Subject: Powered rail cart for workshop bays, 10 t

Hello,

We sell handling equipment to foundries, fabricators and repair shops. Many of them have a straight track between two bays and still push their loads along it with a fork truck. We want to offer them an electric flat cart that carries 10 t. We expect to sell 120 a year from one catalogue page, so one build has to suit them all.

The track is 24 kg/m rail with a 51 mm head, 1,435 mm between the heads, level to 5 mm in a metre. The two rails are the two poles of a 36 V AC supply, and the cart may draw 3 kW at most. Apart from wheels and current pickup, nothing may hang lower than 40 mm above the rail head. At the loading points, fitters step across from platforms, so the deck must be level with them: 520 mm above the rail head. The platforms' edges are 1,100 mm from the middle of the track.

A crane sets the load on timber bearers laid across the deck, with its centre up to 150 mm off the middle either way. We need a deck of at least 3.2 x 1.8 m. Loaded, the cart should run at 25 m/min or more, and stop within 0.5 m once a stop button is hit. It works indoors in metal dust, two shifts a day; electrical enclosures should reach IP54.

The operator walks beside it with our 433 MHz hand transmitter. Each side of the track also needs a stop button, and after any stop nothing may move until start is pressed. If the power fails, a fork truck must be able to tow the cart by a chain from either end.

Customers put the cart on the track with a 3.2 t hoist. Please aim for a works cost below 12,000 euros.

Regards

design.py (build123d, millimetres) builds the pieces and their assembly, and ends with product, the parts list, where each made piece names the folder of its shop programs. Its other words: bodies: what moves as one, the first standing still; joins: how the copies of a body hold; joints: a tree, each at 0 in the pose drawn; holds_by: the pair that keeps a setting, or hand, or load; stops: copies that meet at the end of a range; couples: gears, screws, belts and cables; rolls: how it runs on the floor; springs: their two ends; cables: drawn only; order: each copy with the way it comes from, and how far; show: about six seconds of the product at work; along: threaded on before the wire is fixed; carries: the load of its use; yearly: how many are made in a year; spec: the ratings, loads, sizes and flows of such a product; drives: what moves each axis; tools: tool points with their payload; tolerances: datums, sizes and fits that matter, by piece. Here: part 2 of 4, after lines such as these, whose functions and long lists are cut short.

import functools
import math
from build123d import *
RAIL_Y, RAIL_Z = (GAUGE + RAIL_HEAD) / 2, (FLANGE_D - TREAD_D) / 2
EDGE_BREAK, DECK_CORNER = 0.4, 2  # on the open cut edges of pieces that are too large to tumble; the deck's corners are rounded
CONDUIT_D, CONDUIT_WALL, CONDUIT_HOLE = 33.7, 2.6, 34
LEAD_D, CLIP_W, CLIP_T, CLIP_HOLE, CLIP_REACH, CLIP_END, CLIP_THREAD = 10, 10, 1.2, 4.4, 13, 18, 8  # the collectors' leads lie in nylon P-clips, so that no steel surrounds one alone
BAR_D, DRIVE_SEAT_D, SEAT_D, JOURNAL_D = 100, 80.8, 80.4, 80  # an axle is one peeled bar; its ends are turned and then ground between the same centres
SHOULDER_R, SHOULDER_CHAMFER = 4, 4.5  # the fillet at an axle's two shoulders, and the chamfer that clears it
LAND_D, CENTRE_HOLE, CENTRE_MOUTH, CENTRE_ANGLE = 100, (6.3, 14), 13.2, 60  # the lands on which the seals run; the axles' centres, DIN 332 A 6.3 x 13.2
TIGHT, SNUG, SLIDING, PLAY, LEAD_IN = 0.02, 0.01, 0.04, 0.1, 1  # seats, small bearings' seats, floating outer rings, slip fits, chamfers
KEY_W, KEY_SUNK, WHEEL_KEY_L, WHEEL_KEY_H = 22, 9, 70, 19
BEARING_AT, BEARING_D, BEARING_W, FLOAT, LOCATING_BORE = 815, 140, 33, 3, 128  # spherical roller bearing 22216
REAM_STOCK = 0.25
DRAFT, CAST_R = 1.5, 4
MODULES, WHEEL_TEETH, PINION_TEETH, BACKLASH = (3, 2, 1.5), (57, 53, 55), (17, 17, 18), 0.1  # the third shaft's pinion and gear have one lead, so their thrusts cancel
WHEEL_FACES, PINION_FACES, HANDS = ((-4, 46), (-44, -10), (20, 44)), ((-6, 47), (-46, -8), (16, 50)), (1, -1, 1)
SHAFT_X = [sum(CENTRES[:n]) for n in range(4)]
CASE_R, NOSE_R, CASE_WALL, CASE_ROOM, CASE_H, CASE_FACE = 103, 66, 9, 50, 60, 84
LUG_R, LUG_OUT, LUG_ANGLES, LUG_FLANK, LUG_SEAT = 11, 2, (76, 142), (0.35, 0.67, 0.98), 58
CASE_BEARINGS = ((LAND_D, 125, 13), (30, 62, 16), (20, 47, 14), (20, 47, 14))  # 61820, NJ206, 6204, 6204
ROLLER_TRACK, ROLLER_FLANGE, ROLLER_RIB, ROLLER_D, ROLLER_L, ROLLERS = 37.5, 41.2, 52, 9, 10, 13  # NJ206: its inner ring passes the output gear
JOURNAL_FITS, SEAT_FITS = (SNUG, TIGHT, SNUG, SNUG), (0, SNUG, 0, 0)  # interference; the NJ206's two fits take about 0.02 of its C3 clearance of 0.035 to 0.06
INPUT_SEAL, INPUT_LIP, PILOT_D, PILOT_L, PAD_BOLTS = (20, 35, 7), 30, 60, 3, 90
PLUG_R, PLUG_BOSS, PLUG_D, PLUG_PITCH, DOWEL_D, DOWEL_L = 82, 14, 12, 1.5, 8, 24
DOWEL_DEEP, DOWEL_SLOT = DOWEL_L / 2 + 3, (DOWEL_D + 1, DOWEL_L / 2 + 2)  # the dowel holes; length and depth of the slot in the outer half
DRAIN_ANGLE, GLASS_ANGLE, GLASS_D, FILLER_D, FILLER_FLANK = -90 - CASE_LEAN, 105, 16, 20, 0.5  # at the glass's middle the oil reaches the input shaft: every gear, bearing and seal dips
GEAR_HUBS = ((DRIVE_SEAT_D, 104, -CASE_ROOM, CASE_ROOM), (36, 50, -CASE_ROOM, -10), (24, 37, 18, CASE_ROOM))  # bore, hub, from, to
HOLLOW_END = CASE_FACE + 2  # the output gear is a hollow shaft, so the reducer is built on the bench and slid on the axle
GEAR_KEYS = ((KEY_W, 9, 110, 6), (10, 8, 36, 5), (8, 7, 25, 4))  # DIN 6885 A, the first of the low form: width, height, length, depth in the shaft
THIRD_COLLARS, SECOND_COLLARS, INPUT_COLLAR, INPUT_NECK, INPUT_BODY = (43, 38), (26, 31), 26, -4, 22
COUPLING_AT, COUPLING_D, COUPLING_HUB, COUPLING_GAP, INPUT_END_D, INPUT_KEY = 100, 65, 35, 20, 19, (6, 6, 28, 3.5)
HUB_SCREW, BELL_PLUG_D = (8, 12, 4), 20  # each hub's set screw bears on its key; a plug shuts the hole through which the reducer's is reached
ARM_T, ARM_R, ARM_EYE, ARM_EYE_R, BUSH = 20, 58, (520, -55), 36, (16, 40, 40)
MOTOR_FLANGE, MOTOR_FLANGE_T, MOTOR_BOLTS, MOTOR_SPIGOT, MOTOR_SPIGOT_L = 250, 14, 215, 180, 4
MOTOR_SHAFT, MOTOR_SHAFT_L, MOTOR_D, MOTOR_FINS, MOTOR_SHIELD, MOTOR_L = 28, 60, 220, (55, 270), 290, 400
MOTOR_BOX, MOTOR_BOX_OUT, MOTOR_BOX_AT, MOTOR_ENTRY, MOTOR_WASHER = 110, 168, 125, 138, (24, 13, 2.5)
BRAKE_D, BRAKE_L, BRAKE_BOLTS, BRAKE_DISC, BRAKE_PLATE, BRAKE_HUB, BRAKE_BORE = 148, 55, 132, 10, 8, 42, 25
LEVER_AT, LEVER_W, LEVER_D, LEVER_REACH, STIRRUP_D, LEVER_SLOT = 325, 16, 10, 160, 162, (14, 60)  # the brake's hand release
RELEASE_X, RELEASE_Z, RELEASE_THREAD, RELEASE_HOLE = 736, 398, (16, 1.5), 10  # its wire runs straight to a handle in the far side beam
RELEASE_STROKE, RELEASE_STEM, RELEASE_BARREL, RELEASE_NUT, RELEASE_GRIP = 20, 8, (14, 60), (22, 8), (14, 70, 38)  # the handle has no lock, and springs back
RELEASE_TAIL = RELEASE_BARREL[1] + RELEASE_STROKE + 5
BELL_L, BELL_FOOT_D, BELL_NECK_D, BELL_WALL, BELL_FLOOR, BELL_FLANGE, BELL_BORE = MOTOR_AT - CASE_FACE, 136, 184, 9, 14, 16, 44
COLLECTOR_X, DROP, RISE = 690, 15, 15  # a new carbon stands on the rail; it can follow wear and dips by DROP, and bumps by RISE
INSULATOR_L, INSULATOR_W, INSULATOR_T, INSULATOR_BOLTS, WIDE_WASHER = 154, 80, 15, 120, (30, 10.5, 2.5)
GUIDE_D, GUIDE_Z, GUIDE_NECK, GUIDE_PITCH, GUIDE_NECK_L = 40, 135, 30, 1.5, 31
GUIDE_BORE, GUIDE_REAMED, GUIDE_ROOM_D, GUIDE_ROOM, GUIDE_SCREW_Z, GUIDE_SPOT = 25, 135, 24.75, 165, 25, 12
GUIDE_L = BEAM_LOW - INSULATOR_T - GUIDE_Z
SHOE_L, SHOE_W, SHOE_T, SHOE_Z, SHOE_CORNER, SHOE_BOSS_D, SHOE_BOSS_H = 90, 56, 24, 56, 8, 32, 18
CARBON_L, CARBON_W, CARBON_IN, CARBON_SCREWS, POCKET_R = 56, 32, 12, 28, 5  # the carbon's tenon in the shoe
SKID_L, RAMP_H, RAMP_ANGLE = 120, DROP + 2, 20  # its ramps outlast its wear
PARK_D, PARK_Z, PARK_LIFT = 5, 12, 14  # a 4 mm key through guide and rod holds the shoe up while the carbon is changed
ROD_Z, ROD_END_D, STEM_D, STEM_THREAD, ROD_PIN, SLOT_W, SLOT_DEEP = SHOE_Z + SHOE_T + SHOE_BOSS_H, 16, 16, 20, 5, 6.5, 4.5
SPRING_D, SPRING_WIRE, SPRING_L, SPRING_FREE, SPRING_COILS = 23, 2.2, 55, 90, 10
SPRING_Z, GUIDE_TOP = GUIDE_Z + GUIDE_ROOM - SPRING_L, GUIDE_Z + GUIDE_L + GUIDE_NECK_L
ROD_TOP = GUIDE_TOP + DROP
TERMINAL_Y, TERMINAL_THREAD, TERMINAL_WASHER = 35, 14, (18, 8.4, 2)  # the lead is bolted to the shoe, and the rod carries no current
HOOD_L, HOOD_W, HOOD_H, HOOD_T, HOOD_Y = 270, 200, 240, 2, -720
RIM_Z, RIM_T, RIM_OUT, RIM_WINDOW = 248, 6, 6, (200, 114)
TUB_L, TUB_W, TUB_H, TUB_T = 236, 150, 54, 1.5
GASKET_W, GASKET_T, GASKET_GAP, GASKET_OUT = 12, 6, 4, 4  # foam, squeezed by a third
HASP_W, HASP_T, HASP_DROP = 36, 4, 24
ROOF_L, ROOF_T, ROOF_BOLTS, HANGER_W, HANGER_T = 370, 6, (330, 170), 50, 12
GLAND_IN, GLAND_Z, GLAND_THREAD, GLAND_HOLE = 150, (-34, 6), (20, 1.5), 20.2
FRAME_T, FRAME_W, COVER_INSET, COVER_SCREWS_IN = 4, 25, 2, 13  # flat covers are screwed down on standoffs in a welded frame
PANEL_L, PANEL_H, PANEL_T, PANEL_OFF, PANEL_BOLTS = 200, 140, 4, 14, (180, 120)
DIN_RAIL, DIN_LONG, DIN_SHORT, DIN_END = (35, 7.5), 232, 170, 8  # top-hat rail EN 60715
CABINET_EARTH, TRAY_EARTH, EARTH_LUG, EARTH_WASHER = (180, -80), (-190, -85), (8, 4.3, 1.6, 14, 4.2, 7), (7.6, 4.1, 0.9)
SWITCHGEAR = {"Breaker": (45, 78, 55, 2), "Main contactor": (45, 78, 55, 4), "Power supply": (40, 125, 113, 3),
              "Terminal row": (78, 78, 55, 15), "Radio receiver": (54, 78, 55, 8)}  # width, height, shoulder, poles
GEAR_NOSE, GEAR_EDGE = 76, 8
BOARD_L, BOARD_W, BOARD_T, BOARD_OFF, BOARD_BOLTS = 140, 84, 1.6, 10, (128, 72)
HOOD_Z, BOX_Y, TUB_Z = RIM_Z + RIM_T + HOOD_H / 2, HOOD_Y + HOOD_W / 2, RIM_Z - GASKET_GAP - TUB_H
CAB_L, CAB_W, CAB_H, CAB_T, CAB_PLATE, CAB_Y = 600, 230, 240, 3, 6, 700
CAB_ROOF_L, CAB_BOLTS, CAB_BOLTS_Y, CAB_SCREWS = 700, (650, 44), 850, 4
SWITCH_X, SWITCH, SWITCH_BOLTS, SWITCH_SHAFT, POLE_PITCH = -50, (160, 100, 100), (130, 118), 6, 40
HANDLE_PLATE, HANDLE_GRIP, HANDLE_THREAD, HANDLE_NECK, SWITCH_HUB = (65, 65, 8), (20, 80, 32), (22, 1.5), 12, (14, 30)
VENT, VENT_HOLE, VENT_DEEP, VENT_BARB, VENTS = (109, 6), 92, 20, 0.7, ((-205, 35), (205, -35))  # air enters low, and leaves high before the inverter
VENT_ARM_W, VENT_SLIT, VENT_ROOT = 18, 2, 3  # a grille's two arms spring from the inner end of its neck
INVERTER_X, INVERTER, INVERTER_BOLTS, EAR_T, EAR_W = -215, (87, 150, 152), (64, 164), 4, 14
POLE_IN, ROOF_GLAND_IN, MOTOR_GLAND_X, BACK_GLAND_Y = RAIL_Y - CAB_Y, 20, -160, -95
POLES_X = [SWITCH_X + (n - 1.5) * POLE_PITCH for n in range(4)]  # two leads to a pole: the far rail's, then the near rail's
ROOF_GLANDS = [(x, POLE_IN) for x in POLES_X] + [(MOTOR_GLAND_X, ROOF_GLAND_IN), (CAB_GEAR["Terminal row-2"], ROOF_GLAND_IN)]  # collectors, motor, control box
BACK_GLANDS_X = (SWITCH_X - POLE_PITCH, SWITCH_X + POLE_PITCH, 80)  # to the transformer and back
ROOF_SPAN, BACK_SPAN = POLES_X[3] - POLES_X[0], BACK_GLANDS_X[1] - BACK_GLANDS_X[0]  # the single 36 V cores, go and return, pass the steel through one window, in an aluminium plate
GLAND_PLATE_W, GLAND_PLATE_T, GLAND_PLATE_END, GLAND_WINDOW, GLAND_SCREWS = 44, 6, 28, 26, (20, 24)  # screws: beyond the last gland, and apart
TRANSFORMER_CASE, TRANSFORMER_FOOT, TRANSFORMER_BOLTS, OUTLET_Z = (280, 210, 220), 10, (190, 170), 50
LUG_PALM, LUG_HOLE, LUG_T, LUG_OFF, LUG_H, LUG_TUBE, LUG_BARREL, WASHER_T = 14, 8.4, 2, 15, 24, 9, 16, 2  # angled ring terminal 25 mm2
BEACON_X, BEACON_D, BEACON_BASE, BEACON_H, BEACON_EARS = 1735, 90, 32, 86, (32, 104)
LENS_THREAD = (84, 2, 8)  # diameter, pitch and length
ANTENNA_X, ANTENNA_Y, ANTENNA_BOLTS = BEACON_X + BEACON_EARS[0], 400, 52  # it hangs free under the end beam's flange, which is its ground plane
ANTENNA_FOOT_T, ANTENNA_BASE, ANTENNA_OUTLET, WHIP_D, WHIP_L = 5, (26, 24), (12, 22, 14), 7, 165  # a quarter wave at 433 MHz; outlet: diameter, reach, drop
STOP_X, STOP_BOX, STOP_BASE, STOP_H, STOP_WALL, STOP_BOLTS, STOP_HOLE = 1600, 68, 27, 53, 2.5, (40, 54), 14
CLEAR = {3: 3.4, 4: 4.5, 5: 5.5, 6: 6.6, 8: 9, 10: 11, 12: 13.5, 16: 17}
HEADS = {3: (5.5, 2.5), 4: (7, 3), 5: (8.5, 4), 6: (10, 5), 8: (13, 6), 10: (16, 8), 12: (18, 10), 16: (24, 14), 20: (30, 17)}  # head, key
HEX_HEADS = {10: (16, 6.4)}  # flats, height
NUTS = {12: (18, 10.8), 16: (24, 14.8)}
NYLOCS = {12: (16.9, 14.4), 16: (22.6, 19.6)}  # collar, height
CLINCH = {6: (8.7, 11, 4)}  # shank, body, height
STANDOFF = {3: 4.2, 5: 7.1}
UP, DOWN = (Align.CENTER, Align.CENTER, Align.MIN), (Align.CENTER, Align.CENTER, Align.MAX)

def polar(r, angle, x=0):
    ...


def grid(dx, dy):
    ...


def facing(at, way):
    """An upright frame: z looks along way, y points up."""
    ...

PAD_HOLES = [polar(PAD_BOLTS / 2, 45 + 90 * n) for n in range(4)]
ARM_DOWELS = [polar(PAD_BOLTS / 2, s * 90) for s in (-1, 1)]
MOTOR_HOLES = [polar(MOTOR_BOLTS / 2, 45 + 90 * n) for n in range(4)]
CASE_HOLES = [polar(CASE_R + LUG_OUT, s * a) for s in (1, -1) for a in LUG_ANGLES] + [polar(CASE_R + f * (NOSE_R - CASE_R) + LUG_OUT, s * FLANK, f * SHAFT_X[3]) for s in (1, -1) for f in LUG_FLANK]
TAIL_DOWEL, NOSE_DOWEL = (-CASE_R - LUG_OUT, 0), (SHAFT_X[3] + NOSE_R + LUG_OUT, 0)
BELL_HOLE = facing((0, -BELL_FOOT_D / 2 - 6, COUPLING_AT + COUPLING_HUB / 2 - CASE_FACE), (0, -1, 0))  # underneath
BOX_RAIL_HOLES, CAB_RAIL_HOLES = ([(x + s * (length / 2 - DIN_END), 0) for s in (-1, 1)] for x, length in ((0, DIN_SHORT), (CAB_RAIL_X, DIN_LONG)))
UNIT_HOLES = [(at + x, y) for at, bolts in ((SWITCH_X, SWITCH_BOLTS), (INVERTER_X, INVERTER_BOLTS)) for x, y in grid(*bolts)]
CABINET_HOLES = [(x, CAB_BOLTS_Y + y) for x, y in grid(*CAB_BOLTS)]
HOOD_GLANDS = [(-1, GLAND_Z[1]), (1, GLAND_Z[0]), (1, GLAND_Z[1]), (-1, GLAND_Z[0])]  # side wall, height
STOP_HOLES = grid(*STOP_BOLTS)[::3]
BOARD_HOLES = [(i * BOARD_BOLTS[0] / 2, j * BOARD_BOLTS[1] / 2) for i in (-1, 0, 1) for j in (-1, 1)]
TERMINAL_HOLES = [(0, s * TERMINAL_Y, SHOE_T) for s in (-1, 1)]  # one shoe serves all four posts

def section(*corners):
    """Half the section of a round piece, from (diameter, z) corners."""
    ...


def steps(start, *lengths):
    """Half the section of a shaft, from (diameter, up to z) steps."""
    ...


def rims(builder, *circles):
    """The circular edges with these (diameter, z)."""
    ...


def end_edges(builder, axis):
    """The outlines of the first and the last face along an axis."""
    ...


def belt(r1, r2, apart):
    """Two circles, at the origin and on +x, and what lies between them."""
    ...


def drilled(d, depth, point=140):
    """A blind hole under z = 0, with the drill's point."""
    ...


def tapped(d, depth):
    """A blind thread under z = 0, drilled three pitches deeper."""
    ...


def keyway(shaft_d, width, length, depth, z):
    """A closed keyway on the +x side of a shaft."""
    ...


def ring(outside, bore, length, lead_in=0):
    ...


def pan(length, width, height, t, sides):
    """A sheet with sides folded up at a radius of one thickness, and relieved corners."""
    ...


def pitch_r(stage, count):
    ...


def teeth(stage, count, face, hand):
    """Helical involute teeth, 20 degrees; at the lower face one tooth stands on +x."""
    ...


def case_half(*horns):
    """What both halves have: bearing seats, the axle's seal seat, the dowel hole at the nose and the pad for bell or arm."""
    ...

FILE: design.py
def make_outer_case():
    """The dowel at the nose locates it; the other only clocks it, in a slot that points at the first."""
    with BuildPart() as case:
        add(case_half())
        with Locations(Pos(*TAIL_DOWEL) * Rot(180, 0, 0)):
            add(drilled(DOWEL_D - REAM_STOCK, DOWEL_DEEP), mode=Mode.SUBTRACT)
        with BuildSketch():
            with Locations(TAIL_DOWEL):
                SlotOverall(DOWEL_SLOT[0], DOWEL_D)
        extrude(amount=DOWEL_SLOT[1], mode=Mode.SUBTRACT)
        with Locations(*[(x, y, CASE_H) for x, y in CASE_HOLES]):
            CounterBoreHole(CLEAR[8] / 2, 14 / 2, CASE_H - LUG_SEAT)
        with Locations(*[(SHAFT_X[3] + x, y, CASE_FACE) for x, y in ARM_DOWELS]):  # reamed through the torque arm
            add(drilled(DOWEL_D, DOWEL_DEEP, 118), mode=Mode.SUBTRACT)
    return case.part


def hub_middle(stage):
    return sum(GEAR_HUBS[stage][2:]) / 2


def hub_keyway(stage):
    """From the axis to the floor of a gear's keyway."""
    _, height, _, sunk = GEAR_KEYS[stage]
    return GEAR_HUBS[stage][0] / 2 - sunk + height + 0.3


def gear(stage):
    bore, hub, low, high = GEAR_HUBS[stage]
    with BuildPart() as wheel:
        add(teeth(stage, WHEEL_TEETH[stage], WHEEL_FACES[stage], HANDS[stage]))
        with Locations((0, 0, low)):
            Cylinder(hub / 2, high - low, align=UP)
            Cylinder(bore / 2, high - low, align=UP, mode=Mode.SUBTRACT)
        chamfer(rims(wheel, (bore, low), (bore, high)), LEAD_IN / 2)
        with Locations((0, 0, low)):
            Box(hub_keyway(stage), GEAR_KEYS[stage][0], high - low, align=(Align.MIN, Align.CENTER, Align.MIN), mode=Mode.SUBTRACT)
    return wheel.part


def hollow_shaft():
    """The output gear's hub: the bearings sit, and the seals run, on its two ends; its upper end bears on the axle's shoulder."""
    (bore, hub, low, high), land = GEAR_HUBS[0], LAND_D + JOURNAL_FITS[0]
    with BuildPart() as shaft:
        revolve(steps(-HOLLOW_END, (land, low), (hub, high), (land, HOLLOW_END)), Axis.Z)
        Hole(bore / 2)
        chamfer(rims(shaft, (bore, -HOLLOW_END), (land, -HOLLOW_END), (land, HOLLOW_END)), LEAD_IN)
        chamfer(rims(shaft, (bore, HOLLOW_END)), SHOULDER_CHAMFER)
    return shaft.part


def make_output_gear():
    with BuildPart() as wheel:
        add(teeth(0, WHEEL_TEETH[0], WHEEL_FACES[0], HANDS[0]))
        Hole(LAND_D / 2)
        add(hollow_shaft())
        Box(hub_keyway(0), KEY_W, 2 * HOLLOW_END, align=(Align.MIN, Align.CENTER, Align.CENTER), mode=Mode.SUBTRACT)
    return wheel.part


def make_third_gear():
    return gear(1)


def make_second_gear():
    return gear(2)


def pinion_blank(stage):
    """A pinion shaft as turned, with the pinion at its root diameter."""
    journal, _, width = CASE_BEARINGS[stage + 1]
    journal, end, (low, high) = journal + JOURNAL_FITS[stage + 1], CASE_ROOM + width, PINION_FACES[stage]
    core = 2 * pitch_r(stage, PINION_TEETH[stage]) - 2.6 * MODULES[stage]
    shape = ([(GEAR_HUBS[1][0] + TIGHT, GEAR_HUBS[1][3]), (THIRD_COLLARS[0], low), (core, high), (THIRD_COLLARS[1], CASE_ROOM), (journal, end)],
             [(SECOND_COLLARS[0], low), (core, high), (SECOND_COLLARS[1], GEAR_HUBS[2][2]), (GEAR_HUBS[2][0] + TIGHT, CASE_ROOM), (journal, end)],
             [(INPUT_COLLAR, INPUT_NECK), (INPUT_BODY, low), (core, high), (journal, COUPLING_AT), (INPUT_END_D + TIGHT, COUPLING_AT + COUPLING_HUB)])[stage]
    with BuildPart() as shaft:
        revolve(steps(-end, (journal, -CASE_ROOM), *shape), Axis.Z)
        chamfer(rims(shaft, (journal, -end), shape[-1]), LEAD_IN)
    return shaft.part


def pinion_keyway(stage):
    """Shaft diameter, width, length, depth and place of a pinion shaft's keyway."""
    (width, _, length, depth), d, z = (GEAR_KEYS[stage + 1], GEAR_HUBS[stage + 1][0], hub_middle(stage + 1)) if stage < 2 else (INPUT_KEY, INPUT_END_D, COUPLING_AT + COUPLING_HUB / 2)
    return d, width, length, depth, z


def pinion_shaft(stage):
    with BuildPart() as shaft:
        add(pinion_blank(stage))
        add(keyway(*pinion_keyway(stage)), mode=Mode.SUBTRACT)
        add(teeth(stage, PINION_TEETH[stage], PINION_FACES[stage], -HANDS[stage]))
    return shaft.part


def make_third_shaft():
    return pinion_shaft(0)


def make_second_shaft():
    return pinion_shaft(1)


def make_input_shaft():
    return pinion_shaft(2)


def bell_blank(stock=0):
    """The motor bell as cast; z = 0 lies on the case."""
    under, top, foot, neck = BELL_L - BELL_FLANGE, BELL_L + stock, BELL_FOOT_D - 2 * BELL_WALL, BELL_NECK_D - 2 * BELL_WALL
    with BuildPart() as bell:
        revolve(section((0, -stock - PILOT_L * bool(stock)), (BELL_FOOT_D - 2 * bool(stock), -stock - PILOT_L * bool(stock)), *[(BELL_FOOT_D, 0)] * bool(stock), (BELL_NECK_D, under), (MOTOR_FLANGE + 2 * stock, under),
                        (MOTOR_FLANGE + 2.5 * stock, top), *[(neck + 1, top)] * bool(stock), (neck, BELL_L), (neck, under), (foot, BELL_FLOOR), (0, BELL_FLOOR)), Axis.Z)
        fillet(rims(bell, (BELL_NECK_D, under), (foot, BELL_FLOOR)), CAST_R)
    return bell.part


def make_motor_bell():
    with BuildPart() as bell:
        add(bell_blank())
        Cylinder((PILOT_D - PLAY / 2) / 2, PILOT_L, align=DOWN)
        Hole(BELL_BORE / 2)
        with Locations((0, 0, BELL_L)):
            Cylinder(MOTOR_SPIGOT / 2, MOTOR_SPIGOT_L + 2, align=DOWN, mode=Mode.SUBTRACT)
        chamfer(rims(bell, (PILOT_D - PLAY / 2, -PILOT_L), (MOTOR_SPIGOT, BELL_L), (MOTOR_FLANGE, BELL_L)), LEAD_IN)
        with Locations(*[(x, y, BELL_FLOOR) for x, y in PAD_HOLES]):
            CounterBoreHole(CLEAR[10] / 2, 18 / 2, 2)
        with Locations(*[Pos(x, y, BELL_L - BELL_FLANGE) * Rot(180, 0, 0) for x, y in MOTOR_HOLES]):
            CounterBoreHole(CLEAR[12] / 2, 20 / 2, 2)
        with Locations(BELL_HOLE):
            Cylinder(BELL_PLUG_D / 2, 4 * BELL_WALL, mode=Mode.SUBTRACT)
    return bell.part


def make_torque_arm():
    """The origin lies on the input shaft's axis."""
    dx, dy = ARM_EYE[0] - SHAFT_X[3], ARM_EYE[1]
    with BuildPart() as arm:
        with BuildSketch():
            with Locations(Rot(0, 0, math.degrees(math.atan2(dy, dx)))):
                add(belt(ARM_R + 4, ARM_EYE_R, math.hypot(dx, dy)))
        extrude(amount=ARM_T)
        chamfer(end_edges(arm, Axis.Z), EDGE_BREAK)
        with Locations(*PAD_HOLES):
            Hole(CLEAR[10] / 2)
        with Locations(*ARM_DOWELS):  # both dowels carry torque, so they are reamed with the arm screwed on its outer case; the two stay a pair
            Hole(DOWEL_D / 2)
        with Locations((dx, dy)):
            Hole(BUSH[1] / 2)
        chamfer(rims(arm, (BUSH[1], 0)), LEAD_IN)
    return arm.part


# ---- Current collectors

def make_collector_insulator():
    with BuildPart() as plate:
        with BuildSketch():
            RectangleRounded(INSULATOR_L, INSULATOR_W, 8)
        extrude(amount=INSULATOR_T)
        Hole((GUIDE_NECK + 0.2) / 2)
        with GridLocations(INSULATOR_BOLTS, 0, 2, 1):
            Hole(CLEAR[10] / 2)
    return plate.part


def make_collector_guide():
    """The rod bears at both its ends: the body in the mouth, the stem in the neck."""
    top = GUIDE_L + GUIDE_NECK_L
    with BuildPart() as guide:
        revolve(section((GUIDE_BORE, 0), (GUIDE_D, 0), (GUIDE_D, GUIDE_L), (GUIDE_NECK, GUIDE_L), (GUIDE_NECK, top), (STEM_D, top), (STEM_D, GUIDE_ROOM),
                        (GUIDE_ROOM_D, GUIDE_ROOM), (GUIDE_ROOM_D, GUIDE_REAMED), (GUIDE_BORE, GUIDE_REAMED)), Axis.Z)
        chamfer(rims(guide, (GUIDE_BORE, 0), (GUIDE_D, 0), (GUIDE_NECK, top)), LEAD_IN)
        with Locations(Pos(GUIDE_D / 2 - 1, 0, GUIDE_SCREW_Z) * Rot(0, 90, 0)):
            Cylinder(GUIDE_SPOT / 2, 2, align=UP, mode=Mode.SUBTRACT)
            Cylinder(6 / 2, GUIDE_D / 2, align=DOWN, mode=Mode.SUBTRACT)
        with Locations(Pos(0, 0, PARK_Z) * Rot(90, 0, 0)):
            Hole(PARK_D / 2)
    return guide.part


def rod_slot():
    """The slot in which the guide's screw runs; its lower end stops the rise."""
    length = DROP + RISE + 6 + 2
    return GUIDE_BORE - PLAY, SLOT_W, length, SLOT_DEEP, GUIDE_Z + GUIDE_SCREW_Z - ROD_Z - RISE - 3 + length / 2


def make_collector_rod():
    """z = 0 is the shoulder that stands on the shoe."""
    seat, top = SPRING_Z - ROD_Z, ROD_TOP - ROD_Z
    with BuildPart() as rod:
        revolve(steps(2 - SHOE_BOSS_H, (ROD_END_D - TIGHT, 0), (GUIDE_BORE - PLAY, seat), (STEM_D - PLAY, top)), Axis.Z)
        chamfer(rims(rod, (ROD_END_D - TIGHT, 2 - SHOE_BOSS_H)), LEAD_IN)
        chamfer(rims(rod, (GUIDE_BORE - PLAY, seat), (STEM_D - PLAY, top)), LEAD_IN / 2)
        with Locations((0, 0, top)):
            add(tapped(10, STEM_THREAD), mode=Mode.SUBTRACT)
        add(keyway(*rod_slot()), mode=Mode.SUBTRACT)
        with Locations(Pos(0, 0, 1 - SHOE_BOSS_H / 2) * Rot(0, 90, 0)):
            Hole(ROD_PIN / 2)
        with Locations(Pos(0, 0, GUIDE_Z + PARK_Z - PARK_LIFT - ROD_Z) * Rot(90, 0, 0)):
            Hole(PARK_D / 2)
    return rod.part


def make_collector_shoe():
    """Its length lies along y."""
    with BuildPart() as shoe:
        with BuildSketch():
            RectangleRounded(SHOE_W, SHOE_L, SHOE_CORNER)
        extrude(amount=SHOE_T)
        with Locations((0, 0, SHOE_T)):
            Cylinder(SHOE_BOSS_D / 2, SHOE_BOSS_H, align=UP)
        with Locations((0, 0, SHOE_T + SHOE_BOSS_H)):
            add(drilled(ROD_END_D, SHOE_BOSS_H), mode=Mode.SUBTRACT)
        with BuildSketch():
            RectangleRounded(CARBON_W + 2 * PLAY, CARBON_L + 2 * PLAY, POCKET_R)
        extrude(amount=CARBON_IN, mode=Mode.SUBTRACT)
        with Locations(Pos(0, 0, SHOE_T + SHOE_BOSS_H / 2 + 1) * Rot(0, 90, 0)):
            Hole(ROD_PIN / 2)
        with Locations(*[Pos(SHOE_W / 2, s * CARBON_SCREWS / 2, CARBON_IN / 2) * Rot(0, 90, 0) for s in (-1, 1)]):
            Cylinder(6 / 2, SHOE_W / 2, align=DOWN, mode=Mode.SUBTRACT)
        with Locations(*TERMINAL_HOLES):
            add(tapped(8, TERMINAL_THREAD), mode=Mode.SUBTRACT)
    return shoe.part


def make_collector_spring():
    return ring(SPRING_D, SPRING_D - 2 * SPRING_WIRE, SPRING_L)


# ---- Control box and power cabinet

def hood_glands():
    """Frames on the hood's side walls, looking outward."""
    return [Pos(s * HOOD_L / 2, y, GLAND_IN) * Rot(0, s * 90, 0) for s, y in HOOD_GLANDS]


def make_box_hood():
    """The front wall lies on z = 0, and y points up."""
    with BuildPart() as hood:
        add(pan(HOOD_L, HOOD_H, HOOD_W, HOOD_T, (0, 180)))
        with GridLocations(*PANEL_BOLTS, 2, 2):
            Hole(STANDOFF[5] / 2)
        with Locations(*hood_glands()):
            Cylinder(GLAND_HOLE / 2, HOOD_T, align=DOWN, mode=Mode.SUBTRACT)
    return hood.part


def cover_holes(length, height, columns):
    span = length - 2 * COVER_SCREWS_IN
    return [(span * (n / (columns - 1) - 0.5), s * (height / 2 - COVER_SCREWS_IN)) for n in range(columns) for s in (-1, 1)]


def cover_frame(length, height, columns):
    with BuildPart() as frame:
        with BuildSketch():
            Rectangle(length, height)
            RectangleRounded(length - 2 * FRAME_W, height - 2 * FRAME_W, 6, mode=Mode.SUBTRACT)
        extrude(amount=FRAME_T)
        with Locations(*cover_holes(length, height, columns)):
            Hole(STANDOFF[5] / 2)
    return frame.part


def cover(length, height, columns, t):
    with BuildPart() as sheet:
        with BuildSketch():
            RectangleRounded(length - 2 * COVER_INSET, height - 2 * COVER_INSET, 4)
        extrude(amount=t)
        with Locations(*cover_holes(length, height, columns)):
            Hole(CLEAR[5] / 2)
    return sheet.part


def cover_gasket(length, height, columns):
    """At its free thickness; the standoffs pass through it and set its squeeze."""
    with BuildPart() as foam:
        with BuildSketch():
            RectangleRounded(length - 2 * COVER_INSET, height - 2 * COVER_INSET, 4)
            RectangleRounded(length - 2 * FRAME_W, height - 2 * FRAME_W, 6, mode=Mode.SUBTRACT)
        extrude(amount=GASKET_T)
        with Locations(*cover_holes(length, height, columns)):
            Hole(8 / 2)
    return foam.part


def make_box_frame():
    return cover_frame(HOOD_L, HOOD_H, 2)


def make_box_cover():
    return cover(HOOD_L, HOOD_H, 2, HOOD_T)


def make_box_rim():
    with BuildPart() as rim:
        with BuildSketch():
            with Locations((0, (FRAME_T - RIM_OUT) / 2)):  # flush with the cover's frame
                RectangleRounded(HOOD_L + 2 * RIM_OUT, HOOD_W + RIM_OUT + FRAME_T, 3)
            RectangleRounded(*RIM_WINDOW, 10, mode=Mode.SUBTRACT)
        extrude(amount=RIM_T)
    return rim.part


def make_box_roof():
    with BuildPart() as roof:
        with BuildSketch():
            with Locations((0, (FRAME_T - RIM_OUT) / 2)):
                RectangleRounded(ROOF_L, HOOD_W + RIM_OUT + FRAME_T, 6)
        extrude(amount=ROOF_T)
        with GridLocations(*ROOF_BOLTS, 2, 2):
            Hole(CLEAR[8] / 2)
    return roof.part


def make_hasp():
    with BuildPart() as hasp:
        with BuildSketch():
            Rectangle(HASP_W, HASP_DROP, align=(Align.CENTER, Align.MIN))
            Circle(HASP_W / 2)
        extrude(amount=HASP_T)
        Hole(CLEAR[6] / 2)
    return hasp.part


def make_box_tub():
    with BuildPart() as tub:
        add(pan(TUB_L, TUB_W, TUB_H, TUB_T, (0, 90, 180, 270)))  # the corners are welded shut before coating; the weld metal is left out
        with Locations(*BOARD_HOLES):
            Hole(STANDOFF[3] / 2)
        with Locations(Pos(0, 0, RIM_Z - HASP_DROP - TUB_Z) * Rot(90, 0, 0)):
            Hole(CLINCH[6][0] / 2)
    return tub.part


def make_tub_gasket():
    """At its free thickness; the tub's edge sinks into it. It is notched for the hasps."""
    length, width = TUB_L + 2 * GASKET_OUT, TUB_W + 2 * GASKET_OUT
    with BuildPart() as frame:
        with BuildSketch():
            Rectangle(length, width)
            RectangleRounded(length - 2 * GASKET_W, width - 2 * GASKET_W, 4, mode=Mode.SUBTRACT)
        extrude(amount=GASKET_T)
        with GridLocations(0, width, 1, 2):
            Box(HASP_W + 1, 2 * GASKET_OUT, GASKET_T, align=UP, mode=Mode.SUBTRACT)
    return frame.part


def make_cover_gasket():
    return cover_gasket(HOOD_L, HOOD_H, 2)


def make_mounting_plate():
    with BuildPart() as plate:
        with BuildSketch():
            RectangleRounded(PANEL_L, PANEL_H, 5)
        extrude(amount=PANEL_T)
        with GridLocations(*PANEL_BOLTS, 2, 2):
            Hole(CLEAR[5] / 2)
        with Locations(*BOX_RAIL_HOLES):
            Hole(4 / 2)
    return plate.part


def make_control_board():
    with BuildPart() as board:
        Box(BOARD_L, BOARD_W, BOARD_T, align=UP)
        with Locations(*BOARD_HOLES):
            Hole(3.2 / 2)
    return board.part


def make_cabinet_shell():
    """The floor and both ends."""
    return pan(CAB_L, CAB_W, CAB_H, CAB_T, (0, 180))


def gland_screws(span, x=0, y=0):
    """The four screws of a gland plate whose middle lies at x, y."""
    return [(x + dx, y + dy) for dx, dy in grid(span + 2 * GLAND_SCREWS[0], GLAND_SCREWS[1])]


def gland_window(span):
    """The opening under a gland plate, and the tapped holes round it."""
    with BuildPart() as opening:
        with BuildSketch():
            SlotCenterToCenter(span, GLAND_WINDOW)
            with Locations(*gland_screws(span)):
                Circle(5 / 2)
        extrude(amount=CAB_PLATE)
    return opening.part


def gland_plate(span, count):
    with BuildPart() as plate:
        with BuildSketch():
            RectangleRounded(span + 2 * GLAND_PLATE_END, GLAND_PLATE_W, 4)
        extrude(amount=GLAND_PLATE_T)
        with GridLocations(span / (count - 1), 0, count, 1):
            Hole(GLAND_THREAD[0] / 2)
        with Locations(*gland_screws(span)):
            Hole(CLEAR[5] / 2)
    return plate.part


def make_roof_gland_plate():
    return gland_plate(ROOF_SPAN, len(POLES_X))


def make_back_gland_plate():
    return gland_plate(BACK_SPAN, 2)


def make_cabinet_back():
    """Tapped for the switchgear, the earth screw and the feed cable's gland."""
    with BuildPart() as back:
        Box(CAB_L, CAB_H, CAB_PLATE, align=UP)
        chamfer(end_edges(back, Axis.Z), EDGE_BREAK)
        with Locations(*UNIT_HOLES):
            Hole(5 / 2)
        with Locations(*CAB_RAIL_HOLES, CABINET_EARTH):
            Hole(4 / 2)
        with Locations((BACK_GLANDS_X[2], BACK_GLAND_Y)):
            Hole(GLAND_THREAD[0] / 2)
        with Locations((SWITCH_X, BACK_GLAND_Y)):
            add(gland_window(BACK_SPAN), mode=Mode.SUBTRACT)
    return back.part


def make_cabinet_roof():
    """y = 0 lies over the inside of the back; the holes for the glands are tapped."""
    with BuildPart() as roof:
        with BuildSketch():
            with Locations((0, (CAB_W + FRAME_T - CAB_PLATE) / 2)):
                RectangleRounded(CAB_ROOF_L, CAB_W + FRAME_T + CAB_PLATE, 6)
        extrude(amount=CAB_PLATE)
        chamfer(end_edges(roof, Axis.Z), EDGE_BREAK)
        with Locations(*[(x, y - CAB_Y) for x, y in CABINET_HOLES]):
            Hole(CLEAR[10] / 2)
        with Locations(*[(-x, y) for x, y in ROOF_GLANDS[len(POLES_X):]]):
            Hole(GLAND_THREAD[0] / 2)
        with Locations((-SWITCH_X, POLE_IN)):
            add(gland_window(ROOF_SPAN), mode=Mode.SUBTRACT)
    return roof.part


def make_cabinet_frame():
    with BuildPart() as frame:
        add(cover_frame(CAB_L, CAB_H, CAB_SCREWS))
        window = [edge for face in frame.faces().filter_by(Axis.Z) for edge in face.inner_wires().sort_by(SortBy.LENGTH)[-1].edges()]
        chamfer(end_edges(frame, Axis.Z) + window, EDGE_BREAK)
    return frame.part


def make_cabinet_cover():
    with BuildPart() as sheet:
        add(cover(CAB_L, CAB_H, CAB_SCREWS, CAB_T))
        chamfer(end_edges(sheet, Axis.Z), EDGE_BREAK)
        with Locations((SWITCH_X, 0)):
            Hole((HANDLE_THREAD[0] + 0.5) / 2)
        with BuildSketch():
            with Locations(*VENTS):
                RectangleRounded(VENT_HOLE, VENT_HOLE, 1.5)
        extrude(amount=CAB_T, mode=Mode.SUBTRACT)
    return sheet.part


def make_cabinet_gasket():
    return cover_gasket(CAB_L, CAB_H, CAB_SCREWS)


# ---- Bought parts

def cap_screw(d, length):
    """ISO 4762"""
    head, key = HEADS[d]
    with BuildPart() as screw:
        revolve(steps(-length, (d, 0), (head, d)), Axis.Z)
        chamfer(rims(screw, (head, d), (d, -length)), min(d / 10, 0.6))
        with BuildSketch(Plane.XY.offset(d)):
            RegularPolygon(key / 2, 6, major_radius=False)
        extrude(amount=-0.55 * d, mode=Mode.SUBTRACT)
    return screw.part


def hex_screw(d, length):
    """ISO 4017"""
    flats, height = HEX_HEADS[d]
    with BuildPart() as screw:
        Cylinder(d / 2, length, align=DOWN)
        chamfer(rims(screw, (d, -length)), 0.6)
        with BuildSketch():
            RegularPolygon(flats / 2, 6, major_radius=False)
        extrude(amount=height)
    return screw.part


def hex_nut(d, flats, height):
    with BuildPart() as nut:
        with BuildSketch():
            RegularPolygon(flats / 2, 6, major_radius=False)
            Circle(d / 2, mode=Mode.SUBTRACT)
        extrude(amount=height)
    return nut.part


def nyloc_nut(d):
    """ISO 7040"""
    collar, height = NYLOCS[d]
    with BuildPart() as nut:
        add(hex_nut(d, *NUTS[d]))
        add(ring(collar, d, height))
        fillet(rims(nut, (collar, height)), d / 10)
    return nut.part


def headless(d, length, key):
    """A set screw or plug, under z = 0."""
    with BuildPart() as screw:
        Cylinder(d / 2, length, align=DOWN)
        chamfer(rims(screw, (d, -length)), 0.6)
        with BuildSketch():
            RegularPolygon(key / 2, 6, major_radius=False)
        extrude(amount=-0.4 * length, mode=Mode.SUBTRACT)
    return screw.part


def clinch_nut(d):
    shank, body, height = CLINCH[d]
    with BuildPart() as nut:
        revolve(section((d, -0.9), (shank, -0.9), (shank, 0), (body, 0), (body, height), (d, height)), Axis.Z)
    return nut.part


def shaft_seal(shaft, outside, width):
    """DIN 3760 A; the air side lies on z = 0."""
    room = outside - shaft
    with BuildPart() as seal:
        revolve(section(*[(shaft + a * room, b * width) for a, b in ((0.93, 0), (1, 0.1), (1, 0.9), (0.93, 1), (0.74, 1), (0.74, 0.28), (0.33, 0.28), (0.4, 0.9), (0.25, 0.95), (0, 0.76), (0, 0.68), (0.2, 0.28), (0.22, 0))]), Axis.Z)
    return seal.part


def ball_race(bore, outside, width, balls):
    """A ball bearing's inner ring with its balls."""
    ball = 0.28 * (outside - bore)
    with BuildPart() as race:
        add(ring(bore + 0.29 * (outside - bore), bore, width, 0.5))
        with Locations((0, 0, width / 2)):
            with PolarLocations((bore + outside) / 4, balls):
                Sphere(ball / 2)
    return race.part


def ball_ring(bore, outside, width):
    """A ball bearing's outer ring."""
    with BuildPart() as race:
        add(ring(outside, outside - 0.32 * (outside - bore), width, 0.5))
        with Locations((0, 0, width / 2)):
            Torus((bore + outside) / 4, 0.14 * (outside - bore) + 0.06, mode=Mode.SUBTRACT)
    return race.part

def make_third_bearing_inner():
    """Its flange lies on z = 0."""
    bore, _, width = CASE_BEARINGS[1]
    rib = (width - ROLLER_L - PLAY) / 2
    with BuildPart() as race:
        revolve(section((bore, 0), (ROLLER_FLANGE, 0), (ROLLER_FLANGE, rib), (ROLLER_TRACK, rib), (ROLLER_TRACK, width), (bore, width)), Axis.Z)
        chamfer(rims(race, (bore, 0), (bore, width), (ROLLER_TRACK, width)), 0.5)
    return race.part


def make_third_bearing_outer():
    """The outer ring, which keeps its rollers."""
    _, outside, width = CASE_BEARINGS[1]
    with BuildPart() as race:
        add(ring(outside, ROLLER_RIB, width, 0.5))
        with Locations((0, 0, width / 2)):
            with PolarLocations((ROLLER_TRACK + SLIDING + ROLLER_D) / 2, ROLLERS):
                Cylinder(ROLLER_D / 2, ROLLER_L)
    return race.part


def make_axle_bearing_inner():
    with BuildPart() as race:
        add(ring(JOURNAL_D + 19, JOURNAL_D, BEARING_W, LEAD_IN))
        with Locations(*[Pos(0, 0, BEARING_W / 2) * Rot(0, 0, 20 * n + 5 * row) * Rot(0, 8 * row, 0) * Pos(55.6, 0, 0) for n in range(18) for row in (-1, 1)]):
            Cylinder(7.5, 12)
    return race.part


def make_axle_bearing_outer():
    with BuildPart() as race:
        add(ring(BEARING_D, JOURNAL_D + 30, BEARING_W, LEAD_IN))
        with Locations((0, 0, BEARING_W / 2)):
            Sphere(63.5, mode=Mode.SUBTRACT)
    return race.part


def make_grease_nipple():
    with BuildPart() as nipple:
        revolve(section((2.5, -5.5), (8, -5.5), (8, 0), (6, 0), (6, 3), (4.9, 4.4), (4.9, 5.8), (6.5, 6.8), (6.5, 7.9), (3.2, 10.5), (0, 10.5), (0, 3), (2.5, 3)), Axis.Z)
        add(hex_nut(2.5, 9, 3))
    return nipple.part


def make_breather():
    with BuildPart() as plug:
        revolve(section((6, -10), (FILLER_D, -10), (FILLER_D, 0), (20, 0), (20, 14), (26, 14), (26, 22), (0, 24), (0, 12), (6, 12)), Axis.Z)
        add(hex_nut(6, 24, 8))
    return plug.part


def make_sight_glass():
    with BuildPart() as glass:
        revolve(section((11, -10), (GLASS_D, -10), (GLASS_D, 0), (14, 0), (14, 8), (0, 8), (0, 5), (11, 5)), Axis.Z)
        add(hex_nut(12, 22, 7))
    return glass.part


def dowel_pin(d, length, lead_in):
    """ISO 2338"""
    with BuildPart() as pin:
        Cylinder(d / 2, length, align=UP)
        chamfer(pin.edges().filter_by(GeomType.CIRCLE), lead_in)
    return pin.part


def coupling_star(width, turn):
    """Four claws, or the gaps for them."""
    with BuildSketch() as claws:
        for n in range(4):
            Polygon(*[polar(r, turn + 90 * n + s * width / 2) for r, s in ((16, -1), (COUPLING_D, -1), (COUPLING_D, 1), (16, 1))], align=None)
        Circle(COUPLING_D / 2, mode=Mode.INTERSECT)
    return claws.sketch


def coupling_hub(bore, key, turn):
    """The claws stand on z = 0; the keyway and the set screw's thread lie on +x."""
    with BuildPart() as hub:
        Cylinder(COUPLING_D / 2, COUPLING_HUB, align=DOWN)
        extrude(coupling_star(22, turn), COUPLING_GAP - 2, dir=(0, 0, 1))
        Cylinder(bore / 2, COUPLING_HUB, align=DOWN, mode=Mode.SUBTRACT)
        Box(bore / 2 + 3.2, key, COUPLING_HUB, align=(Align.MIN, Align.CENTER, Align.MAX), mode=Mode.SUBTRACT)
        with Locations(Pos(0, 0, -COUPLING_HUB / 2) * Rot(0, 90, 0)):
            Cylinder(HUB_SCREW[0] / 2, COUPLING_D / 2, align=UP, mode=Mode.SUBTRACT)
    return hub.part


def make_coupling_spider():
    with BuildPart() as spider:
        add(ring(COUPLING_D - 1, 26, COUPLING_GAP))
        for turn in (0, 45):
            extrude(coupling_star(22, turn), COUPLING_GAP, dir=(0, 0, 1), mode=Mode.SUBTRACT)
    return spider.part


def make_motor_housing():
    """The flange lies on z = 0, the shaft points to +z, and the terminal box stands on +x."""
    with BuildPart() as motor:
        revolve(steps(-MOTOR_SHIELD, (0.82 * MOTOR_D, -MOTOR_FINS[1]), (0.86 * MOTOR_D, -MOTOR_FINS[0]), (0.78 * MOTOR_D, -MOTOR_FLANGE_T), (MOTOR_FLANGE, 0), (MOTOR_SPIGOT - TIGHT, MOTOR_SPIGOT_L)), Axis.Z)
        with Locations((0, 0, -MOTOR_FINS[0])):
            with PolarLocations(0.46 * MOTOR_D, 36, 5):
                Box(0.08 * MOTOR_D, 4, MOTOR_FINS[1] - MOTOR_FINS[0], align=DOWN)
        with Locations((MOTOR_BOX_OUT, 0, -MOTOR_BOX_AT)):
            Box(MOTOR_BOX_OUT - 0.35 * MOTOR_D, MOTOR_BOX, MOTOR_BOX, align=(Align.MAX, Align.CENTER, Align.CENTER))
            Box(8, MOTOR_BOX + 4, MOTOR_BOX + 4, align=(Align.MAX, Align.CENTER, Align.CENTER))
        with Locations((MOTOR_ENTRY, 0, -MOTOR_BOX_AT - MOTOR_BOX / 2)):
            Cylinder(13, 22, align=DOWN)
        with Locations(*MOTOR_HOLES):
            Cylinder(15 / 2, MOTOR_FLANGE_T, align=DOWN, mode=Mode.SUBTRACT)
        Hole(MOTOR_SHAFT / 2 + 0.05)
        with Locations((0, 0, -MOTOR_FINS[0] - 30)):  # the stator's bore
            Cylinder(0.27 * MOTOR_D + 0.5, 150, align=DOWN, mode=Mode.SUBTRACT)
    return motor.part


def make_motor_rotor():
    with BuildPart() as rotor:
        revolve(steps(15 - MOTOR_L, (BRAKE_BORE, -MOTOR_SHIELD), (MOTOR_SHAFT, -MOTOR_FINS[0] - 175), (0.54 * MOTOR_D, -MOTOR_FINS[0] - 35), (MOTOR_SHAFT, MOTOR_SHAFT_L)), Axis.Z)
        chamfer(rims(rotor, (MOTOR_SHAFT, MOTOR_SHAFT_L)), LEAD_IN)
        with Locations((MOTOR_SHAFT / 2 + 3, 0, MOTOR_SHAFT_L / 2)):
            Box(7, 8, 50, align=(Align.MAX, Align.CENTER, Align.CENTER))
    return rotor.part


def make_motor_fan():
    with BuildPart() as fan:
        Cylinder(22, 32, align=UP)
        with PolarLocations(55, 7):
            Box(74, 3, 32, align=UP)
        Hole(BRAKE_BORE / 2)
    return fan.part


def make_motor_cowl():
    """Its grille lies on z = 0."""
    with BuildPart() as cowl:
        Cylinder(MOTOR_D / 2, MOTOR_L - MOTOR_FINS[1], align=UP)
        fillet(rims(cowl, (MOTOR_D, 0)), 10)
        with Locations((0, 0, 3)):
            Cylinder(0.47 * MOTOR_D, MOTOR_L, align=UP, mode=Mode.SUBTRACT)
        with BuildSketch():
            for k in (0.36, 0.3, 0.24, 0.18, 0.12):
                Circle(MOTOR_D * (k + 0.018))
                Circle(MOTOR_D * (k - 0.018), mode=Mode.SUBTRACT)
            with PolarLocations(0, 3):
                Rectangle(MOTOR_D, 8, mode=Mode.SUBTRACT)
        extrude(amount=3, mode=Mode.SUBTRACT)
        with Locations((0, -MOTOR_D / 2, MOTOR_L - LEVER_AT - LEVER_SLOT[1] / 4)):  # for the release lever
            Box(LEVER_SLOT[0], MOTOR_D / 4, LEVER_SLOT[1], mode=Mode.SUBTRACT)
    return cowl.part


def make_brake_coil():
    """It stands on three sleeves on the motor's rear shield, at z = 0."""
    gap = BRAKE_DISC + BRAKE_PLATE + 0.3
    with BuildPart() as coil:
        revolve(section((BRAKE_HUB + 1, gap), (BRAKE_D, gap), (BRAKE_D, BRAKE_L), (BRAKE_HUB + 1, BRAKE_L)), Axis.Z)
        with PolarLocations(BRAKE_BOLTS / 2, 3):
            Cylinder(5.5, BRAKE_L + 5, align=UP)
        with Locations(*[Pos(s * BRAKE_D / 2, 0, LEVER_AT - MOTOR_SHIELD) * Rot(0, 90, 0) for s in (-1, 1)]):  # the release lever's pivots
            Cylinder(LEVER_D / 2, LEVER_W, mode=Mode.SUBTRACT)
    return coil.part


def make_brake_lever():
    """A stirrup that pivots on the coil body, about x; pulled toward the fan, it draws the pressure plate off the disc."""
    inside = BRAKE_D + 4
    with BuildPart() as lever:
        with BuildSketch():
            Circle(STIRRUP_D / 2)
            Circle(inside / 2, mode=Mode.SUBTRACT)
            with Locations((0, -LEVER_W / 2)):
                Rectangle(STIRRUP_D, STIRRUP_D, align=(Align.CENTER, Align.MAX), mode=Mode.SUBTRACT)
        extrude(amount=LEVER_W / 2, both=True)
        with Locations(*[Rot(0, s * 90, 0) * Pos(0, 0, inside / 2 + 2) for s in (-1, 1)]):
            Cylinder(LEVER_D / 2, LEVER_D, align=DOWN)
        with Locations(Pos(0, inside / 2 + 2) * Rot(-90, 0, 0)):
            Cylinder(LEVER_D / 2, LEVER_REACH - inside / 2 + 4, align=UP)
        with Locations((0, LEVER_REACH)):
            Hole(4 / 2)
    return lever.part


def make_release_sleeve():
    """It is screwed into the beam up to z = 0; its barrel holds the return spring."""
    barrel, length = RELEASE_BARREL
    with BuildPart() as sleeve:
        revolve(steps(-length, (barrel, -20), (RELEASE_THREAD[0], 0)), Axis.Z)
        add(hex_nut(RELEASE_STEM, *RELEASE_NUT))
        Hole((RELEASE_STEM + PLAY) / 2)
    return sleeve.part


def make_release_handle():
    """A plain round stem with no catch: the brake is open only while a hand pulls. The wire's nipple ends the stroke."""
    grip, length, out = RELEASE_GRIP
    with BuildPart() as handle:
        revolve(steps(-RELEASE_TAIL, (RELEASE_STEM + 4, -RELEASE_BARREL[1] - RELEASE_STROKE), (RELEASE_STEM, RELEASE_NUT[1]), (RELEASE_STEM + 4, out)), Axis.Z)
        with Locations(Pos(0, 0, out) * Rot(0, 90, 0)):
            Cylinder(grip / 2, length)
    return handle.part


def make_brake_plate():
    with BuildPart() as plate:
        add(ring(BRAKE_D, BRAKE_HUB + 1, BRAKE_PLATE))
        with PolarLocations(BRAKE_BOLTS / 2, 3):
            Hole(5.6)
    return plate.part


def make_brake_disc():
    with BuildPart() as disc:
        revolve(section((BRAKE_BORE, 0), (BRAKE_BOLTS - 13, 0), (BRAKE_BOLTS - 13, BRAKE_DISC), (BRAKE_HUB, BRAKE_DISC), (BRAKE_HUB, 25), (BRAKE_BORE, 25)), Axis.Z)
    return disc.part


def make_torque_bush():
    bore, outside, length = BUSH
    with BuildPart() as bush:
        add(ring(bore + 8, bore + PLAY, length))
        with Locations((0, 0, 6)):
            add(ring(outside, bore + 8, length - 12))
    return bush.part


def make_carbon_block():
    """A skid along y, with a ramp at each end; its back bears under the shoe."""
    height, flat = SHOE_Z - RAIL_Z, SKID_L / 2 - RAMP_H / math.tan(math.radians(RAMP_ANGLE))
    with BuildPart() as carbon:
        with BuildSketch(Plane.YZ):
            Polygon((-flat, 0), (flat, 0), (SKID_L / 2, RAMP_H), (SKID_L / 2, height), (-SKID_L / 2, height), (-SKID_L / 2, RAMP_H), align=None)
        extrude(amount=CARBON_W / 2, both=True)
        with BuildSketch(Plane.XY.offset(height)):
            RectangleRounded(CARBON_W, CARBON_L, POCKET_R + 1)
        extrude(amount=CARBON_IN - 0.5)
    return carbon.part


def cable_lug(palm, hole, t, reach, tube, barrel):
    """The lead leaves along +x."""
    with BuildPart() as lug:
        Cylinder(palm / 2, t, align=UP)
        Box(reach - 0.75 * barrel, 1.2 * tube, t, align=(Align.MIN, Align.CENTER, Align.MIN))
        with Locations(Pos(reach, 0, tube / 2) * Rot(0, 90, 0)):
            Cylinder(tube / 2, barrel, align=DOWN)
        Hole(hole / 2)
    return lug.part


def make_ring_terminal():
    """Angled: the lead leaves upward."""
    with BuildPart() as lug:
        Cylinder(LUG_PALM / 2, LUG_T, align=UP)
        Box(LUG_OFF, LUG_PALM, LUG_T, align=(Align.MIN, Align.CENTER, Align.MIN))
        with Locations((LUG_OFF, 0)):
            Box(LUG_T, LUG_PALM, LUG_H - LUG_BARREL + LUG_T, align=UP)
        with Locations((LUG_OFF, 0, LUG_H)):
            Cylinder(LUG_TUBE / 2, LUG_BARREL, align=DOWN)
        Hole(LUG_HOLE / 2)
    return lug.part


def make_lead_clip():
    """Drawn closed, on z = 0; the lead runs along y, and the screw is on +x."""
    with BuildPart() as clip:
        with BuildSketch(Plane.XZ):
            Rectangle(CLIP_END, 2 * CLIP_T, align=Align.MIN)
            with Locations((0, LEAD_D / 2 + CLIP_T)):
                Circle(LEAD_D / 2 + CLIP_T)
                Circle(LEAD_D / 2, mode=Mode.SUBTRACT)
        extrude(amount=CLIP_W / 2, both=True)
        with Locations((CLIP_REACH, 0)):
            Hole(CLIP_HOLE / 2)
    return clip.part


def make_antenna():
    """It hangs from z = 0 by its foot; the cable leaves on -x."""
    (base, height), (outlet, reach, drop) = ANTENNA_BASE, ANTENNA_OUTLET
    with BuildPart() as aerial:
        revolve(steps(-height - WHIP_L, (WHIP_D, -height), (base, -ANTENNA_FOOT_T)), Axis.Z)
        fillet(rims(aerial, (WHIP_D, -height - WHIP_L), (base, -height)), 3)
        with BuildSketch():
            SlotCenterToCenter(ANTENNA_BOLTS, base + 2, rotation=90)
        extrude(amount=-ANTENNA_FOOT_T)
        with Locations(Pos(0, 0, -drop) * Rot(0, -90, 0)):
            Cylinder(outlet / 2, reach, align=UP)
        with GridLocations(0, ANTENNA_BOLTS, 1, 2):
            Hole(CLEAR[6] / 2)
    return aerial.part


def make_transformer():
    """Potted in a ribbed steel case; its terminals lie inside, behind an aluminium plate with three glands on +y."""
    length, width, height = TRANSFORMER_CASE
    with BuildPart() as unit:
        with BuildSketch(Plane.XY.offset(TRANSFORMER_FOOT)):
            RectangleRounded(length, width, 8)
        extrude(amount=height)
        with Locations((0, 0, TRANSFORMER_FOOT + height - 10)):
            with GridLocations(24, 0, 10, 1):
                Box(3, width + 24, height - 90, align=DOWN)
        with GridLocations(TRANSFORMER_BOLTS[0], 0, 2, 1):
            Box(38, TRANSFORMER_BOLTS[1] + 32, TRANSFORMER_FOOT, align=UP)
        with GridLocations(*TRANSFORMER_BOLTS, 2, 2):
            Cylinder(10 / 2, TRANSFORMER_FOOT + 4, align=UP, mode=Mode.SUBTRACT)
        with Locations(facing((0, width / 2, OUTLET_Z), (0, 1, 0))):
            Box(length - 40, GLAND_PLATE_W, 3, align=UP)
        with Locations(*[facing((-x, width / 2, OUTLET_Z), (0, 1, 0)) for x in BACK_GLANDS_X]):
            Cylinder(13, 22, align=UP)
        with Locations(facing((-length / 2, TRAY_EARTH[1], OUTLET_Z), (-1, 0, 0))):  # the earth terminal
            Cylinder(5, 8, align=UP)
    return unit.part


def ears(unit, bolts):
    """The two strips by which a unit is screwed to the cabinet's back."""
    with BuildPart() as strips:
        Box(unit[0], bolts[1] + EAR_W, EAR_T, align=UP)
        with GridLocations(*bolts, 2, 2):
            Hole(CLEAR[5] / 2)
    return strips.part


def make_main_switch():
    """The collectors' leads enter shrouded clamps above, the transformer's leave below; the fuse links lie behind the front's two lids."""
    length, height, depth = SWITCH
    with BuildPart() as unit:
        add(ears(SWITCH, SWITCH_BOLTS))
        Box(length, height, depth, align=UP)
        with Locations((0, 0, depth)):
            with GridLocations(2 * POLE_PITCH, 0, 2, 1):
                Box(50, height - 16, 8, align=UP)
        with Locations((0, 0, depth)):
            Cylinder(SWITCH_HUB[0] / 2 + PLAY / 2, SWITCH_HUB[1], align=DOWN, mode=Mode.SUBTRACT)
    return unit.part


def make_switch_shaft():
    """The switch's rotor, with the square shaft that reaches through the cover."""
    with BuildPart() as shaft:
        with Locations((0, 0, SWITCH[2])):
            Cylinder(SWITCH_HUB[0] / 2, SWITCH_HUB[1], align=DOWN)
            Box(SWITCH_SHAFT, SWITCH_SHAFT, CAB_W + FRAME_T + GASKET_GAP + CAB_T + HANDLE_PLATE[2] - SWITCH[2], align=UP)
    return shaft.part


def make_switch_handle():
    """z = 0 is the cover's outside."""
    with BuildPart() as plate:
        Box(*HANDLE_PLATE, align=UP)
        fillet(plate.edges().filter_by(Axis.Z), 6)
        Cylinder(HANDLE_THREAD[0] / 2, HANDLE_NECK, align=DOWN)
        Hole(SWITCH_HUB[0] / 2 + PLAY / 2)
    return plate.part


def make_switch_grip():
    """Upright, it is on. It takes a padlock, and lets the shaft go only when it lies at off."""
    with BuildPart() as grip:
        with Locations((0, 0, HANDLE_PLATE[2])):
            Box(*HANDLE_GRIP, align=UP)
            fillet(grip.edges().filter_by(Axis.Z), 6)
            Cylinder(SWITCH_HUB[0] / 2, HANDLE_PLATE[2] + HANDLE_NECK, align=DOWN)
            Box(SWITCH_SHAFT + PLAY, SWITCH_SHAFT + PLAY, HANDLE_PLATE[2] + HANDLE_NECK, align=DOWN, mode=Mode.SUBTRACT)
        with Locations(Pos(0, -HANDLE_GRIP[1] / 3, HANDLE_PLATE[2] + HANDLE_GRIP[2] / 2) * Rot(0, 90, 0)):
            Hole(8 / 2)
    return grip.part


def make_vent():
    """z = 0 is the cover's outside. Its louvres fall outward, and two arms catch behind the sheet; the filter mat is left out"""
    (flange, t), neck = VENT, VENT_HOLE - 0.4
    with BuildPart() as grille:
        with BuildSketch():
            RectangleRounded(flange, flange, 5)
        extrude(amount=t)
        with BuildSketch():
            RectangleRounded(neck, neck, 3)
        extrude(amount=-VENT_DEEP)
        chamfer(grille.edges().group_by(Axis.Z)[0], LEAD_IN / 2)
        Box(neck - 4, neck - 4, VENT_DEEP, align=DOWN, mode=Mode.SUBTRACT)
        with Locations(*[Pos(0, 9 * n, t / 2) * Rot(45, 0, 0) for n in range(-4, 5)]):
            Box(neck - 8, 4.5, 2.5 * t, mode=Mode.SUBTRACT)
        with GridLocations(neck, VENT_ARM_W + VENT_SLIT, 2, 2):
            Box(6, VENT_SLIT, VENT_DEEP - VENT_ROOT, align=DOWN, mode=Mode.SUBTRACT)
        with GridLocations(neck, 0, 2, 1):  # frees the arms' tips from the flange
            Box(6, VENT_ARM_W, CAB_T, align=DOWN, mode=Mode.SUBTRACT)
        with BuildSketch(Plane.XZ):
            for s in (-1, 1):
                Polygon((s * neck / 2, -CAB_T), (s * (VENT_HOLE / 2 + VENT_BARB), -CAB_T), (s * neck / 2, LEAD_IN / 2 - VENT_DEEP), align=None)
        extrude(amount=8, both=True)
    return grille.part


def make_inverter():
    """Heat sink behind, keypad and two rows of terminals in front."""
    length, height, depth = INVERTER
    with BuildPart() as unit:
        add(ears(INVERTER, INVERTER_BOLTS))
        Box(length, height, depth, align=UP)
        with Locations((0, 0, 2 * EAR_T)):
            with GridLocations(9, 0, 9, 1):
                Box(6, height, 45, align=UP, mode=Mode.SUBTRACT)
        with Locations((0, height / 5, depth)):
            Box(length - 20, 50, 4, align=UP)
        with Locations((0, 2 * GEAR_EDGE - height / 2, depth)):
            with GridLocations(length / 6, 2 * GEAR_EDGE, 6, 2):
                Cylinder(2.2, 2, align=DOWN, mode=Mode.SUBTRACT)
    return unit.part


def din_rail(length):
    width, height = DIN_RAIL
    with BuildPart() as rail:
        Box(length, width - 8, height, align=UP)
        with Locations((0, 0, height)):
            Box(length, width, 1, align=DOWN)
        with Locations((0, 0, 1)):
            Box(length, width - 10, height, align=UP, mode=Mode.SUBTRACT)
        with GridLocations(length - 2 * DIN_END, 0, 2, 1):
            Hole(CLEAR[4] / 2)
    return rail.part


def switchgear(name):
    """A unit that clips on the rail, with a row of screw terminals on each shoulder."""
    width, height, shoulder, poles = SWITCHGEAR[name]
    with BuildPart() as unit:
        with Locations((0, 0, 4)):
            Box(width, height, shoulder - 4, align=UP)
            Box(width, 45, (GEAR_NOSE if poles < 10 else shoulder + 3) - 4, align=UP)
        with Locations((0, 0, DIN_RAIL[1])):
            Box(width, DIN_RAIL[0], 1, align=DOWN, mode=Mode.SUBTRACT)
            Box(width, DIN_RAIL[0] - 1.2, DIN_RAIL[1], align=DOWN, mode=Mode.SUBTRACT)
        with Locations((0, -DIN_RAIL[0] / 2 - 2.5, 4), (0, DIN_RAIL[0] / 2 + 2.5, 4)):  # frees the two catches
            Box(width, 2, 18, align=UP, mode=Mode.SUBTRACT)
        with Locations((0, 0, shoulder)):
            with GridLocations(width / poles, height - 2 * GEAR_EDGE, poles, 2):
                Cylinder(2.2, 2, align=DOWN, mode=Mode.SUBTRACT)
        if poles < 10:
            with Locations((0, 0, max(GEAR_NOSE, shoulder))):  # handle, armature or lamp
                Box(22, 10, 5, align=UP)
    return unit.part


def make_cable_gland():
    with BuildPart() as gland:
        revolve(section((13, -9), (20, -9), (20, 0), (24, 0), (24, 22), (17, 27), (13, 27)), Axis.Z)
        with Locations((0, 0, 0), (0, 0, 11)):
            add(hex_nut(13, 25, 6.5))
    return gland.part


def make_conduit_bush():
    """Its collar stands on the conduit's end, at z = 0."""
    bore = CONDUIT_D - 2 * CONDUIT_WALL
    with BuildPart() as bush:
        revolve(section((bore - 3, -12), (bore - 1, -12), (bore, -10), (bore, 0), (CONDUIT_D - 1, 0), (CONDUIT_D - 1, 3), (bore - 3, 3)), Axis.Z)
        fillet(rims(bush, (bore - 3, 3)), 2)
    return bush.part


def make_beacon_base():
    """It hangs from z = 0; its cables enter on -x."""
    with BuildPart() as base:
        Cylinder(BEACON_D / 2 + 2, BEACON_BASE, align=DOWN)
        Cylinder(LENS_THREAD[0] / 2, BEACON_BASE + LENS_THREAD[2], align=DOWN)
        with BuildSketch():
            with Locations((BEACON_EARS[0], 0)):
                SlotCenterToCenter(BEACON_EARS[1], 20, rotation=90)
        extrude(amount=-5)
        with Locations((-BEACON_D / 2 + 5, 0, -BEACON_BASE / 2)):
            Box(15, 40, 20, align=(Align.MAX, Align.CENTER, Align.CENTER))
        with Locations(*[(BEACON_EARS[0], s * BEACON_EARS[1] / 2) for s in (-1, 1)]):
            Hole(CLEAR[6] / 2)
    return base.part


def make_beacon_lens():
    with BuildPart() as lens:
        Cylinder(BEACON_D / 2, BEACON_H - BEACON_BASE, align=DOWN)
        fillet(lens.edges().group_by(Axis.Z)[0], 6)
        Cylinder(LENS_THREAD[0] / 2, BEACON_H - BEACON_BASE - 3, align=DOWN, mode=Mode.SUBTRACT)
    return lens.part


def stop_shell(height):
    with BuildPart() as shell:
        with BuildSketch():
            RectangleRounded(STOP_BOX, STOP_BOX, 8)
        extrude(amount=height)
        with BuildSketch(Plane.XY.offset(STOP_WALL)):
            RectangleRounded(STOP_BOX - 2 * STOP_WALL, STOP_BOX - 2 * STOP_WALL, 8 - STOP_WALL)
        extrude(amount=height, mode=Mode.SUBTRACT)
    return shell.part


def make_stop_base():
    with BuildPart() as base:
        add(stop_shell(STOP_BASE))
        Hole(STOP_HOLE / 2)
        with Locations(*STOP_HOLES):
            Hole(CLEAR[4] / 2)
    return base.part


def make_stop_lid():
    with BuildPart() as lid:
        add(stop_shell(STOP_H - STOP_BASE))
        Hole(22 / 2)
    return lid.part


def make_stop_button():
    """Contact block, collar and mushroom head; z = 0 is the lid's face."""
    with BuildPart() as button:
        revolve(steps(-30, (29, -STOP_WALL), (22, 0), (29.5, 11), (18, 20), (40, 39)), Axis.Z)
        fillet(rims(button, (40, 39)), 9)
    return button.part


# ---- Where the copies stand

NEAR, FAR, RIGHT, LEFT, ABOVE, BELOW = (0, -1, 0), (0, 1, 0), (1, 0, 0), (-1, 0, 0), (0, 0, 1), (0, 0, -1)
HALVES = [Location(), Rot(0, 0, 180)]
FLIP = Rot(180, 0, 0)
